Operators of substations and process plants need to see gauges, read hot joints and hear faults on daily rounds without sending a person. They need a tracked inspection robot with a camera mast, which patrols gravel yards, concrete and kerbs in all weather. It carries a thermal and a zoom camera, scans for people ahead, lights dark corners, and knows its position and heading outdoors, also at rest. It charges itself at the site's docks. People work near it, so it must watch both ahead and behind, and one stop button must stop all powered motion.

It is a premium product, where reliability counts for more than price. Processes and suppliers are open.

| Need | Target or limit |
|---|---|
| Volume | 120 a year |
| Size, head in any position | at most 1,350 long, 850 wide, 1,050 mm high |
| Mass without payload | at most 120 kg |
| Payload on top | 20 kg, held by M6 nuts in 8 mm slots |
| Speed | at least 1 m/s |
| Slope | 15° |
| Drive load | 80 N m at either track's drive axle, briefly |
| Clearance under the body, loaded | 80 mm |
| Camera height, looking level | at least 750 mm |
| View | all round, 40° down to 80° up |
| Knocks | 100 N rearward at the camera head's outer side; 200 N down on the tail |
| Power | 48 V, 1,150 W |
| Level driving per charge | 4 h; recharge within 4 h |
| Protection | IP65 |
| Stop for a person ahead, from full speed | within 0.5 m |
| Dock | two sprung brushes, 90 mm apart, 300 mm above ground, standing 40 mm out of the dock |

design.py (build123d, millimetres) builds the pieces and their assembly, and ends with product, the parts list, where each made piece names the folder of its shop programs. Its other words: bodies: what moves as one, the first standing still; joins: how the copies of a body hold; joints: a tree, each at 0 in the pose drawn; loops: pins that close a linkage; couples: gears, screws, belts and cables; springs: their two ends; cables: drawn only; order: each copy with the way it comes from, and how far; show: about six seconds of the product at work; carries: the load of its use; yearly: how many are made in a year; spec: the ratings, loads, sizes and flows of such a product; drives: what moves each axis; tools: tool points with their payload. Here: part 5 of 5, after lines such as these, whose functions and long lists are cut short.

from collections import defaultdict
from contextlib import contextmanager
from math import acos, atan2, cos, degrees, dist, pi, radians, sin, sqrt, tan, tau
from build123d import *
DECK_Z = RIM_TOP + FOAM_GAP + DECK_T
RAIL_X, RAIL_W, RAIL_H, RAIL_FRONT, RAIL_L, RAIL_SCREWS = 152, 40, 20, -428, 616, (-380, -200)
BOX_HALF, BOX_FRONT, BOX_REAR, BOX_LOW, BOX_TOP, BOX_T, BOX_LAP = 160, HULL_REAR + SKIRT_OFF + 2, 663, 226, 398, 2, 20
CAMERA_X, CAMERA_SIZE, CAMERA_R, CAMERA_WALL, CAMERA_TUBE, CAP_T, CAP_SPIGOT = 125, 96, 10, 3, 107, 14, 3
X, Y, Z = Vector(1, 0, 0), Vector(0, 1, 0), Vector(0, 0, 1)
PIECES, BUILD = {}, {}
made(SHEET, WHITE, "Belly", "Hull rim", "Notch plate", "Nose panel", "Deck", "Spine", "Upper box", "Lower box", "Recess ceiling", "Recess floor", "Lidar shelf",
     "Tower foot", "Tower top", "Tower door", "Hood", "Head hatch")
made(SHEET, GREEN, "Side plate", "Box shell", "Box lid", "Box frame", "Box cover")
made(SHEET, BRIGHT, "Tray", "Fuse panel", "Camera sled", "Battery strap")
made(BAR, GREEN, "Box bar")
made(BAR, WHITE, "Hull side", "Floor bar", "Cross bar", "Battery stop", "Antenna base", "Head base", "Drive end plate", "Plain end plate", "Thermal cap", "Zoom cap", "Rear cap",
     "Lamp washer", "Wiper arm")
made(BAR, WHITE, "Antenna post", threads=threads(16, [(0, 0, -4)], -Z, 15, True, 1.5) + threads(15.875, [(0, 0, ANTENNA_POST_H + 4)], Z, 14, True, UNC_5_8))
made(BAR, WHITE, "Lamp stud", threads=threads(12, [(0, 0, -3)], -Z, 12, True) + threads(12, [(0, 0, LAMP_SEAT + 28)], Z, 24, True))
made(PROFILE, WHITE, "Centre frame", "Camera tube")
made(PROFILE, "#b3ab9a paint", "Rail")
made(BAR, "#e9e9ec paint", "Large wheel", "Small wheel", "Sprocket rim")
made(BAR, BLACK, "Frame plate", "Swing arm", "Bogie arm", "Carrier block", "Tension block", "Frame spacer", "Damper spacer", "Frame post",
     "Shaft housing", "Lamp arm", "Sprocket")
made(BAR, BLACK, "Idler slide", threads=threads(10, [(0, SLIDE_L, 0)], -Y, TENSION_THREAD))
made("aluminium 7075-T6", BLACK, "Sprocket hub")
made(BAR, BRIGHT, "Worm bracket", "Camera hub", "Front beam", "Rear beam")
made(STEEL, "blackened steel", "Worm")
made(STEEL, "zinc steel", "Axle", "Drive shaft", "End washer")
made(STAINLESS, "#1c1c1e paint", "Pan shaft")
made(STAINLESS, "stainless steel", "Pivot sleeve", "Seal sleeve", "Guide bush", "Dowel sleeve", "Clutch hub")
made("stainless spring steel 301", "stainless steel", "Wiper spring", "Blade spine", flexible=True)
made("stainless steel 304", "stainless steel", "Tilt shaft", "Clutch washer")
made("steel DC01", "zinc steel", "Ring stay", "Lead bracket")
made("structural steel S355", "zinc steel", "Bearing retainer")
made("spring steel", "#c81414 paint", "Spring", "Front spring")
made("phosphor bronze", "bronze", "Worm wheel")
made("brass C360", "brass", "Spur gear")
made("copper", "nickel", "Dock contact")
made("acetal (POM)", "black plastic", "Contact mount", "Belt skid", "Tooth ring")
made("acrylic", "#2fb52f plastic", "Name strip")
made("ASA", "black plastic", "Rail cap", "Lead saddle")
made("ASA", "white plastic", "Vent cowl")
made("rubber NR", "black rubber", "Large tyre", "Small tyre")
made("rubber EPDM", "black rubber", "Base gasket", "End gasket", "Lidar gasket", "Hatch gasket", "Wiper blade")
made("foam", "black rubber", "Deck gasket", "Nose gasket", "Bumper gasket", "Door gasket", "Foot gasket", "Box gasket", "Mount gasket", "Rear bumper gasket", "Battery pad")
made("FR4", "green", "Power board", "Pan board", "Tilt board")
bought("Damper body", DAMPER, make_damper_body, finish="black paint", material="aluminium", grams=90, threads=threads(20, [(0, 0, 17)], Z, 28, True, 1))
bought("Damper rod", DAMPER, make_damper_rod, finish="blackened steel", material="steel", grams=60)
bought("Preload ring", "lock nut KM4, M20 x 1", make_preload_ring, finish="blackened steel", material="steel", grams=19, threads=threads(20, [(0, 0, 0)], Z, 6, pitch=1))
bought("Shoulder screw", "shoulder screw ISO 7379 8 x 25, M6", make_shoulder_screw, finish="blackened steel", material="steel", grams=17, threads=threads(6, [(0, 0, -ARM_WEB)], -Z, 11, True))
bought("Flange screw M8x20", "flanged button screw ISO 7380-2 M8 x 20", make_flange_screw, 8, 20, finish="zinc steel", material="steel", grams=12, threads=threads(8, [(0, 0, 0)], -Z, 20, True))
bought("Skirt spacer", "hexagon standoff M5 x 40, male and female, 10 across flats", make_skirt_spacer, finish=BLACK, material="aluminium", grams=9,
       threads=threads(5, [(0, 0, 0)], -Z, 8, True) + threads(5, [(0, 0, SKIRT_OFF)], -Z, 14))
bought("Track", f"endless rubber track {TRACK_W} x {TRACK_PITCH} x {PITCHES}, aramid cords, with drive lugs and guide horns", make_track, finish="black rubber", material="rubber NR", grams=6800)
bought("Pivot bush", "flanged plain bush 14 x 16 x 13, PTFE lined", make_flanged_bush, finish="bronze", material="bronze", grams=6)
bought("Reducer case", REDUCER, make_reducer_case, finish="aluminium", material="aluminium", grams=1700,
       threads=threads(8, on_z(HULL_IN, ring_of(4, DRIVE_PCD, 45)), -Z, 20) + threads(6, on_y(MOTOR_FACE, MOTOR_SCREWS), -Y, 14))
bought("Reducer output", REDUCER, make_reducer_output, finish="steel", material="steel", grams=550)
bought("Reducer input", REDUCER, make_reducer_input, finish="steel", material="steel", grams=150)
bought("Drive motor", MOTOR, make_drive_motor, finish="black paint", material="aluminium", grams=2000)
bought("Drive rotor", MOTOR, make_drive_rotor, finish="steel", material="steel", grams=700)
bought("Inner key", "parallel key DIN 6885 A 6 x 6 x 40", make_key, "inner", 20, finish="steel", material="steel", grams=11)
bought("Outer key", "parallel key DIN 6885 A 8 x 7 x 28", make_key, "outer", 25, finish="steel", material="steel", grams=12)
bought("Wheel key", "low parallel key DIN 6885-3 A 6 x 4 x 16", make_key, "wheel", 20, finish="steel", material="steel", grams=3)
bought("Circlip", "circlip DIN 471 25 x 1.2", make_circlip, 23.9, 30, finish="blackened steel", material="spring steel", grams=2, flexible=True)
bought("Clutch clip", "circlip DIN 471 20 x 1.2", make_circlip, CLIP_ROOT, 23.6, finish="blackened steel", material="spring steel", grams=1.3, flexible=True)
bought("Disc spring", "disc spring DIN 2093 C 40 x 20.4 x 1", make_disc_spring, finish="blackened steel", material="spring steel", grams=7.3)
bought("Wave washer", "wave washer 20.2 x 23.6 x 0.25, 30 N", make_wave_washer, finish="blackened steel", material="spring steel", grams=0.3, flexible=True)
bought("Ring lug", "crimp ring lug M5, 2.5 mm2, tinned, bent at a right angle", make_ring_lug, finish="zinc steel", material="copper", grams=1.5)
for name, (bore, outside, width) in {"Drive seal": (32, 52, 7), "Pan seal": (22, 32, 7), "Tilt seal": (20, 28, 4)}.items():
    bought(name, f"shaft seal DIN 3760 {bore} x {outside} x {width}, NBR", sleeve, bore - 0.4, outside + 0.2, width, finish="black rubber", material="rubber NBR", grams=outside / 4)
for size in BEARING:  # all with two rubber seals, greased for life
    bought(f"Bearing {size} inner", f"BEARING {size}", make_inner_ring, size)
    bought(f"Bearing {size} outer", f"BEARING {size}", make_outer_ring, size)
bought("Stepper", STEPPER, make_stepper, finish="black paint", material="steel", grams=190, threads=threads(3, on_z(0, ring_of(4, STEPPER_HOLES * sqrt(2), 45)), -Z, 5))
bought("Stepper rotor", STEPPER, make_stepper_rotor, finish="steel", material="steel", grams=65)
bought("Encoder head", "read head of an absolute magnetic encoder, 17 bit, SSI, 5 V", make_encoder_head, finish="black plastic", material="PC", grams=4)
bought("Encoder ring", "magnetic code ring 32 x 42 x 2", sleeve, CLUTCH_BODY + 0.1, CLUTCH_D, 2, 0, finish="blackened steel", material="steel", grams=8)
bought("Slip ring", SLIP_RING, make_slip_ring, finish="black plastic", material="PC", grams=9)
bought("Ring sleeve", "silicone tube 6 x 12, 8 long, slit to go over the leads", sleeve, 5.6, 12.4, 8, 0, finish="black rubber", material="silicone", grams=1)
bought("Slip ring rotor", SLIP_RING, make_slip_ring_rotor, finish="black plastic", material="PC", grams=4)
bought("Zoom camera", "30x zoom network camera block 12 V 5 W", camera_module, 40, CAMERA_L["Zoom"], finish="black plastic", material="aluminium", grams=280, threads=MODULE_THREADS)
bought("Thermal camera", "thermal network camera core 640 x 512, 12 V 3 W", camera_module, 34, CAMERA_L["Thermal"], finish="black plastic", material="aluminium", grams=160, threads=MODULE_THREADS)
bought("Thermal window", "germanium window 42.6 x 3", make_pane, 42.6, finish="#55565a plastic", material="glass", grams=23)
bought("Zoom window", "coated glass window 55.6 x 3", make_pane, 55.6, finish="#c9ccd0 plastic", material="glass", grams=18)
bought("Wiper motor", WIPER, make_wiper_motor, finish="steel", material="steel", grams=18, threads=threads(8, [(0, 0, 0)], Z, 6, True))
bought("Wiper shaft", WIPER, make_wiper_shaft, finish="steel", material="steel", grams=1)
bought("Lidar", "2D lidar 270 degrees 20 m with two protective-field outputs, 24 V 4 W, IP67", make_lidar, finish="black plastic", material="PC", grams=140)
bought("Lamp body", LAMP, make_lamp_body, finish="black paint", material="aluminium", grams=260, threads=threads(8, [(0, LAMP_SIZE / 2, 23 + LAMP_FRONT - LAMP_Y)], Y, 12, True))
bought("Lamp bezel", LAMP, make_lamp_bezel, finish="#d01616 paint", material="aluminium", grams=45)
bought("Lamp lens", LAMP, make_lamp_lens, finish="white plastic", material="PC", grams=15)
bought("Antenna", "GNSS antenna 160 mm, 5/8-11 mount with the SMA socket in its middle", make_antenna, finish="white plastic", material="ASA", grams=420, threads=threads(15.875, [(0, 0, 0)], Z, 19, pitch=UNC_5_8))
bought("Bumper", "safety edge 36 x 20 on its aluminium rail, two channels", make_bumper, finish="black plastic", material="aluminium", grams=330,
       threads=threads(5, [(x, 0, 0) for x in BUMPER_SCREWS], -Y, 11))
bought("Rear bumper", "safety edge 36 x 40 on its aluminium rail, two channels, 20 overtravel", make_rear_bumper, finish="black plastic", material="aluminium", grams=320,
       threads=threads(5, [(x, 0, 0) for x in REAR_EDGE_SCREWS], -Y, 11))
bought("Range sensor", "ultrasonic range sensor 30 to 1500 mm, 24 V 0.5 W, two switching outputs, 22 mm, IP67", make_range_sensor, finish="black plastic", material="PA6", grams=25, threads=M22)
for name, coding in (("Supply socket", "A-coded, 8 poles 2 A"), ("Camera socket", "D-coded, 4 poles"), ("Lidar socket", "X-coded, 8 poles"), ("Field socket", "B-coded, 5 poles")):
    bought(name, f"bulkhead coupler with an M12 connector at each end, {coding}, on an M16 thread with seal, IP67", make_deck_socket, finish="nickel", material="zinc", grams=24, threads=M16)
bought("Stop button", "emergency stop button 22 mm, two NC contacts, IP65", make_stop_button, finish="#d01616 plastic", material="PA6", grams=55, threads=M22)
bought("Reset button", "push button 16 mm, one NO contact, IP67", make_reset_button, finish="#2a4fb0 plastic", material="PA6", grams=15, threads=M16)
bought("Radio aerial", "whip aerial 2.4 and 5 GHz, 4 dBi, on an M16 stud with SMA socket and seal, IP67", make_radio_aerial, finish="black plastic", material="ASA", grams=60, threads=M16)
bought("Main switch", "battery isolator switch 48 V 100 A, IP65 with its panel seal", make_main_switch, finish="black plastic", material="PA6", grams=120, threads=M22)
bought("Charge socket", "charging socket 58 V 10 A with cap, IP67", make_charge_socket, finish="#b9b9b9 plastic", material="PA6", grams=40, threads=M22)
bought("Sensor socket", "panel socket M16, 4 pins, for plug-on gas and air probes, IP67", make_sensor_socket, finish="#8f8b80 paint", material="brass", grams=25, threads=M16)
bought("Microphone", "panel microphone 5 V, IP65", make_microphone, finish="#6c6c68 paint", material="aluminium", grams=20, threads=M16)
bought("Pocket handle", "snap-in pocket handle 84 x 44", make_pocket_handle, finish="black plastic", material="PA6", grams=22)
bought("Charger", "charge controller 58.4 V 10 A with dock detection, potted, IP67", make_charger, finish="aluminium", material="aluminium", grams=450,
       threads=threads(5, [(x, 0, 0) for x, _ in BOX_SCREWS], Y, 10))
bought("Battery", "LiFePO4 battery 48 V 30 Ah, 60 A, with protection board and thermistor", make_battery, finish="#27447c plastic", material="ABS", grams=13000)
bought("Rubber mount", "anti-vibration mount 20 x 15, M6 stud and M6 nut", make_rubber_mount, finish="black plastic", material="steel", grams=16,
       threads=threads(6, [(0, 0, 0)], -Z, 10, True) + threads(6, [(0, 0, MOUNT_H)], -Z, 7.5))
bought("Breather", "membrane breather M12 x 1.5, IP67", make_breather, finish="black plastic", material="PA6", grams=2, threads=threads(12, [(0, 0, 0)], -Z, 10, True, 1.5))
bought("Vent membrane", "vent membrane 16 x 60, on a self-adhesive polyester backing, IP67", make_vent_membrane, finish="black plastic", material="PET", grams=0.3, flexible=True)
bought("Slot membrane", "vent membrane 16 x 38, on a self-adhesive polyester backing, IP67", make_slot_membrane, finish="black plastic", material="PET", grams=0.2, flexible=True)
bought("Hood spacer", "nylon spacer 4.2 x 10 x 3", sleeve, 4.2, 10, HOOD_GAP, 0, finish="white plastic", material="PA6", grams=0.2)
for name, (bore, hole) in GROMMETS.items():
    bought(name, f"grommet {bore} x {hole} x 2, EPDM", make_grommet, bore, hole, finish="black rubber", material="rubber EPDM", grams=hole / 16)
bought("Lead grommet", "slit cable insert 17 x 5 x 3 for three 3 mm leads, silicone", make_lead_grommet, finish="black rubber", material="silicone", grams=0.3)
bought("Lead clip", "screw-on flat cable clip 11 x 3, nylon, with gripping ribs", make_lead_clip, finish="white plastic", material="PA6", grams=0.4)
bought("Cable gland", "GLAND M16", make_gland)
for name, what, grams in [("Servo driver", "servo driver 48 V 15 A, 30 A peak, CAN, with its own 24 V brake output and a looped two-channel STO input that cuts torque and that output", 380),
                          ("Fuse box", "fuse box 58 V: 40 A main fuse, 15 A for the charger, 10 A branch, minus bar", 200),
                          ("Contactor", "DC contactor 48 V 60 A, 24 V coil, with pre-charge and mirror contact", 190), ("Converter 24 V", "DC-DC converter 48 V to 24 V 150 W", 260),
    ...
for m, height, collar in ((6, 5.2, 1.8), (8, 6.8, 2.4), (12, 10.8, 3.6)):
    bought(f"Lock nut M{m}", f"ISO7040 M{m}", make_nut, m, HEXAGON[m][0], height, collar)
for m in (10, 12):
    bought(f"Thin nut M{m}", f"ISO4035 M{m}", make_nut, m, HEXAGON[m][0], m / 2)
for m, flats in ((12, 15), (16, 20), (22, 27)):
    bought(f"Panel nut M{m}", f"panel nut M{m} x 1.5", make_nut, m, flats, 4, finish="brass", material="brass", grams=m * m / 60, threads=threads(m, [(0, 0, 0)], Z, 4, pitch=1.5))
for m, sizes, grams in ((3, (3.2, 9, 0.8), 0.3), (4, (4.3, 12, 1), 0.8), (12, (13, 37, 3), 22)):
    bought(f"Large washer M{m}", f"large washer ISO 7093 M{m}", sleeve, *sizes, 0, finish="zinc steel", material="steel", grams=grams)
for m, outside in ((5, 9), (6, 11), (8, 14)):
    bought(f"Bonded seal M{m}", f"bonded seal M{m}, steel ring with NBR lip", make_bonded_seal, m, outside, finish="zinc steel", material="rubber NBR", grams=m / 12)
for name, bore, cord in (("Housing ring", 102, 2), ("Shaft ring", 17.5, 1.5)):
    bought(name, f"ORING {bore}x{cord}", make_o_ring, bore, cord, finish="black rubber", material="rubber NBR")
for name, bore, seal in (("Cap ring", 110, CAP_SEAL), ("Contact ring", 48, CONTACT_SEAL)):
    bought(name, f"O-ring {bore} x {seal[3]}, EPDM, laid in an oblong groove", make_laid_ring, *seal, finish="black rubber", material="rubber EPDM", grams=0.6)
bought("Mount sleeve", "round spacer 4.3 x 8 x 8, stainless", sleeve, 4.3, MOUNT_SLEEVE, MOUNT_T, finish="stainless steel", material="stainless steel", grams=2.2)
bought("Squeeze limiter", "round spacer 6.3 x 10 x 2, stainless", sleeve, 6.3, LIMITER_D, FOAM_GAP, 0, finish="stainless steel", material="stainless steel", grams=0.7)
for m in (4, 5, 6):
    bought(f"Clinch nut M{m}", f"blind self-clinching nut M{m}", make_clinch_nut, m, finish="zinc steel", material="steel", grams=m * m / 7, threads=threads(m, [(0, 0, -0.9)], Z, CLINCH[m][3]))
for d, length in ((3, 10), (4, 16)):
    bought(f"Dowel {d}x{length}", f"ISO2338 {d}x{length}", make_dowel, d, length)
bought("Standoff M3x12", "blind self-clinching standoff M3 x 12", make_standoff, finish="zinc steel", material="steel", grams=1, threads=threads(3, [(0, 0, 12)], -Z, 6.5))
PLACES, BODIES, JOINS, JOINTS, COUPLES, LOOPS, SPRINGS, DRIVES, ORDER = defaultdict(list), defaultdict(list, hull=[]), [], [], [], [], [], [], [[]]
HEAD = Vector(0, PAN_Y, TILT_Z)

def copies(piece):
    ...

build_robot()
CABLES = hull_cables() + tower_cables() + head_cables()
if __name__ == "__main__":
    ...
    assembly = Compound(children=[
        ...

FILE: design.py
        *copies("Bearing 6205 inner"),  # Bearing 6205 inner
        *copies("Circlip"),  # Circlip
        *copies("Seal sleeve"),  # Seal sleeve
        *copies("Drive seal"),  # Drive seal
        *copies("Inner key"),  # Inner key
        *copies("Outer key"),  # Outer key
        *copies("Bonded seal M8"),  # Bonded seal M8
        *copies("Screw M8x30"),  # Screw M8x30
        *copies("Sprocket hub"),  # Sprocket hub
        *copies("Sprocket"),  # Sprocket
        *copies("Screw M8x20"),  # Screw M8x20
        *copies("Sprocket rim"),  # Sprocket rim
        *copies("Tooth ring"),  # Tooth ring
        *copies("Button screw M5x25"),  # Button screw M5x25
        *copies("Button screw M6x50"),  # Button screw M6x50
        *copies("End washer"),  # End washer
        *copies("Screw M10x25"),  # Screw M10x25
        *copies("Track"),  # Track
        *copies("Skirt spacer"),  # Skirt spacer
        *copies("Side plate"),  # Side plate
        *copies("Bonded seal M5"),  # Bonded seal M5
        *copies("Box shell"),  # Box shell
        *copies("Box bar"),  # Box bar
        *copies("Box lid"),  # Box lid
        *copies("Box frame"),  # Box frame
        *copies("Pocket handle"),  # Pocket handle
        *copies("Slot membrane"),  # Slot membrane
        *copies("Large grommet"),  # Large grommet
        *copies("Medium grommet"),  # Medium grommet
        *copies("Charge socket"),  # Charge socket
        *copies("Charger"),  # Charger
        *copies("Screw M5x10"),  # Screw M5x10
        *copies("Screw M5x25"),  # Screw M5x25
        *copies("Box gasket"),  # Box gasket
        *copies("Box cover"),  # Box cover
        *copies("Range sensor"),  # Range sensor
        *copies("Rear bumper gasket"),  # Rear bumper gasket
        *copies("Rear bumper"),  # Rear bumper
        *copies("Mount gasket"),  # Mount gasket
        *copies("Contact mount"),  # Contact mount
        *copies("Contact ring"),  # Contact ring
        *copies("Dock contact"),  # Dock contact
        *copies("Screw M5x14"),  # Screw M5x14
        *copies("Ring lug"),  # Ring lug
        *copies("Screw M5x8"),  # Screw M5x8
        *copies("Mount sleeve"),  # Mount sleeve
        *copies("Large washer M4"),  # Large washer M4
        *copies("Button screw M4x18"),  # Button screw M4x18
        *copies("Button screw M4x10"),  # Button screw M4x10
        *copies("Servo driver"),  # Servo driver
        *copies("Screw M4x6"),  # Screw M4x6
        *copies("Contactor"),  # Contactor
        *copies("Safety relay"),  # Safety relay
        *copies("Converter 24 V"),  # Converter 24 V
        *copies("Converter 12 V"),  # Converter 12 V
        *copies("Battery pad"),  # Battery pad
        *copies("Fuse panel"),  # Fuse panel
        *copies("Standoff M3x12"),  # Standoff M3x12
        *copies("Power board"),  # Power board
        *copies("Screw M3x6"),  # Screw M3x6
        *copies("Fuse box"),  # Fuse box
        *copies("Screw M6x12"),  # Screw M6x12
        *copies("Rubber mount"),  # Rubber mount
        *copies("Tray"),  # Tray
        *copies("Computer"),  # Computer
        *copies("Network switch"),  # Network switch
        *copies("Satellite receiver"),  # Satellite receiver
        *copies("Battery"),  # Battery
        *copies("Battery strap"),  # Battery strap
        *copies("Nose gasket"),  # Nose gasket
        *copies("Nose panel"),  # Nose panel
        *copies("Button screw M4x12"),  # Button screw M4x12
        *copies("Deck gasket"),  # Deck gasket
        *copies("Deck"),  # Deck
        *copies("Name strip"),  # Name strip
        *copies("Breather"),  # Breather
        *copies("Panel nut M12"),  # Panel nut M12
        *copies("Vent cowl"),  # Vent cowl
        *copies("Camera socket"),  # Camera socket
        *copies("Lidar socket"),  # Lidar socket
        *copies("Field socket"),  # Field socket
        *copies("Supply socket"),  # Supply socket
        *copies("Rail"),  # Rail
        *copies("Rail cap"),  # Rail cap
        *copies("Bonded seal M6"),  # Bonded seal M6
        *copies("Front beam"),  # Front beam
        *copies("Screw M6x40"),  # Screw M6x40
        *copies("Rear beam"),  # Rear beam
        *copies("Antenna base"),  # Antenna base
        *copies("Antenna post"),  # Antenna post
        *copies("Radio aerial"),  # Radio aerial
        *copies("Antenna"),  # Antenna
        *copies("Foot gasket"),  # Foot gasket
        *copies("Tower foot"),  # Tower foot
        *copies("Spine"),  # Spine
        *copies("Lower box"),  # Lower box
        *copies("Notch plate"),  # Notch plate
        *copies("Recess floor"),  # Recess floor
        *copies("Lidar shelf"),  # Lidar shelf
        *copies("Recess ceiling"),  # Recess ceiling
        *copies("Upper box"),  # Upper box
        *copies("Tower top"),  # Tower top
        *copies("Clinch nut M6"),  # Clinch nut M6
        *copies("Vent membrane"),  # Vent membrane
        *copies("Sensor socket"),  # Sensor socket
        *copies("Microphone"),  # Microphone
        *copies("Lidar"),  # Lidar
        *copies("Lidar gasket"),  # Lidar gasket
        *copies("Button screw M4x14"),  # Button screw M4x14
        *copies("Small grommet"),  # Small grommet
        *copies("Lamp stud"),  # Lamp stud
        *copies("Large washer M12"),  # Large washer M12
        *copies("Thin nut M12"),  # Thin nut M12
        *copies("Lamp body"),  # Lamp body
        *copies("Lamp bezel"),  # Lamp bezel
        *copies("Lamp lens"),  # Lamp lens
        *copies("Lamp arm"),  # Lamp arm
        *copies("Lamp washer"),  # Lamp washer
        *copies("Lock nut M12"),  # Lock nut M12
        *copies("Base gasket"),  # Base gasket
        *copies("Drive end plate"),  # Drive end plate
        *copies("Bearing 6804 outer"),  # Bearing 6804 outer
        *copies("Bearing 6804 inner"),  # Bearing 6804 inner
        *copies("Tilt seal"),  # Tilt seal
        *copies("Encoder head"),  # Encoder head
        *copies("Screw M3x12"),  # Screw M3x12
        *copies("Tilt shaft"),  # Tilt shaft
        *copies("Disc spring"),  # Disc spring
        *copies("Clutch washer"),  # Clutch washer
        *copies("Wheel key"),  # Wheel key
        *copies("Clutch hub"),  # Clutch hub
        *copies("Encoder ring"),  # Encoder ring
        *copies("Dowel 3x10"),  # Dowel 3x10
        *copies("Worm wheel"),  # Worm wheel
        *copies("Set screw M4x4"),  # Set screw M4x4
        *copies("Clutch clip"),  # Clutch clip
        *copies("Lead saddle"),  # Lead saddle
        *copies("Button screw M3x8"),  # Button screw M3x8
        *copies("Lead grommet"),  # Lead grommet
        *copies("Worm bracket"),  # Worm bracket
        *copies("Worm"),  # Worm
        *copies("Bearing 626 outer"),  # Bearing 626 outer
        *copies("Bearing 626 inner"),  # Bearing 626 inner
        *copies("Bearing retainer"),  # Bearing retainer
        *copies("Screw M3x8"),  # Screw M3x8
        *copies("Large washer M3"),  # Large washer M3
        *copies("Screw M4x10"),  # Screw M4x10
        *copies("Stepper"),  # Stepper
        *copies("Stepper rotor"),  # Stepper rotor
        *copies("Button screw M3x12"),  # Button screw M3x12
        *copies("Spur gear"),  # Spur gear
        *copies("Set screw M3x5"),  # Set screw M3x5
        *copies("Dowel sleeve"),  # Dowel sleeve
        *copies("End gasket"),  # End gasket
        *copies("Centre frame"),  # Centre frame
        *copies("Tilt board"),  # Tilt board
        *copies("Wave washer"),  # Wave washer
        *copies("Plain end plate"),  # Plain end plate
        *copies("Lead bracket"),  # Lead bracket
        *copies("Screw M4x20"),  # Screw M4x20
        *copies("Pan shaft"),  # Pan shaft
        *copies("Shaft ring"),  # Shaft ring
        *copies("Head base"),  # Head base
        *copies("Pan seal"),  # Pan seal
        *copies("Ring sleeve"),  # Ring sleeve
        *copies("Ring stay"),  # Ring stay
        *copies("Screw M4x8"),  # Screw M4x8
        *copies("Slip ring"),  # Slip ring
        *copies("Slip ring rotor"),  # Slip ring rotor
        *copies("Screw M2x5"),  # Screw M2x5
        *copies("Camera tube"),  # Camera tube
        *copies("Camera hub"),  # Camera hub
        *copies("Button screw M4x8"),  # Button screw M4x8
        *copies("Dowel 4x16"),  # Dowel 4x16
        *copies("Set screw M5x6"),  # Set screw M5x6
        *copies("Thermal cap"),  # Thermal cap
        *copies("Thermal window"),  # Thermal window
        *copies("Camera sled"),  # Camera sled
        *copies("Thermal camera"),  # Thermal camera
        *copies("Screw M3x10"),  # Screw M3x10
        *copies("Cap ring"),  # Cap ring
        *copies("Rear cap"),  # Rear cap
        *copies("Screw M5x120"),  # Screw M5x120
        *copies("Hood spacer"),  # Hood spacer
        *copies("Hood"),  # Hood
        *copies("Zoom cap"),  # Zoom cap
        *copies("Zoom window"),  # Zoom window
        *copies("Wiper motor"),  # Wiper motor
        *copies("Wiper shaft"),  # Wiper shaft
        *copies("Wiper arm"),  # Wiper arm
        *copies("Wiper spring"),  # Wiper spring
        *copies("Blade spine"),  # Blade spine
        *copies("Wiper blade"),  # Wiper blade
        *copies("Zoom camera"),  # Zoom camera
        *copies("Lead clip"),  # Lead clip
        *copies("Button screw M3x4"),  # Button screw M3x4
        *copies("Hatch gasket"),  # Hatch gasket
        *copies("Head hatch"),  # Head hatch
        *copies("Button screw M6x25"),  # Button screw M6x25
        *copies("Door gasket"),  # Door gasket
        *copies("Tower door"),  # Tower door
        *copies("Pan board"),  # Pan board
    ])

product = {
    "name": "Tracked inspection robot with camera mast",
    "yearly": 120,
    "pieces": {name: PIECES[name] for name in PLACES},
    "bodies": dict(BODIES),
    "joins": JOINS,
    "joints": JOINTS,
    "loops": LOOPS,
    "couples": COUPLES,
    "springs": SPRINGS,
    "drives": DRIVES,
    "tools": [{"on": "Rail-1", "at": [0, -200, DECK_Z + RAIL_H], "payload_kg": 20}],
    "carries": [{"on": ["Rail-1", "Rail-2"], "newtons": 200}],
    "cables": CABLES,
    "order": ORDER[0],
    "show": [{"light": True, "seconds": 0.2},
             {"move": {"left sprocket": 180, "right sprocket": 180}, "seconds": 1.5, "steady": True},
             {"move": {"pan": -90, "tilt": 30}, "seconds": 1.2},
             {"move": {"pan": 90, "tilt": -40}, "seconds": 1.5},
             {"move": {"pan": 0, "tilt": 80, "left sprocket": 210, "right sprocket": 150}, "seconds": 1.2},
             {"move": {"tilt": 0, "wiper": 70}, "seconds": 0.8},
             {"move": {"wiper": 0}, "seconds": 0.5}],
    "spec": {"grams": 90000, "volts": 48, "watts": 1150, "ip": 65,
             "loads": [{"joint": "left sprocket", "newton_metres": 80},
                       {"on": "Camera tube-2", "newtons": 100, "way": list(Y), "at": list(HEAD + X * (CAMERA_X + CAMERA_SIZE / 2))},
                       {"on": "Box lid-1", "newtons": 200, "way": list(-Z), "at": [0, BOX_REAR - 10, BOX_TOP]}]},
}
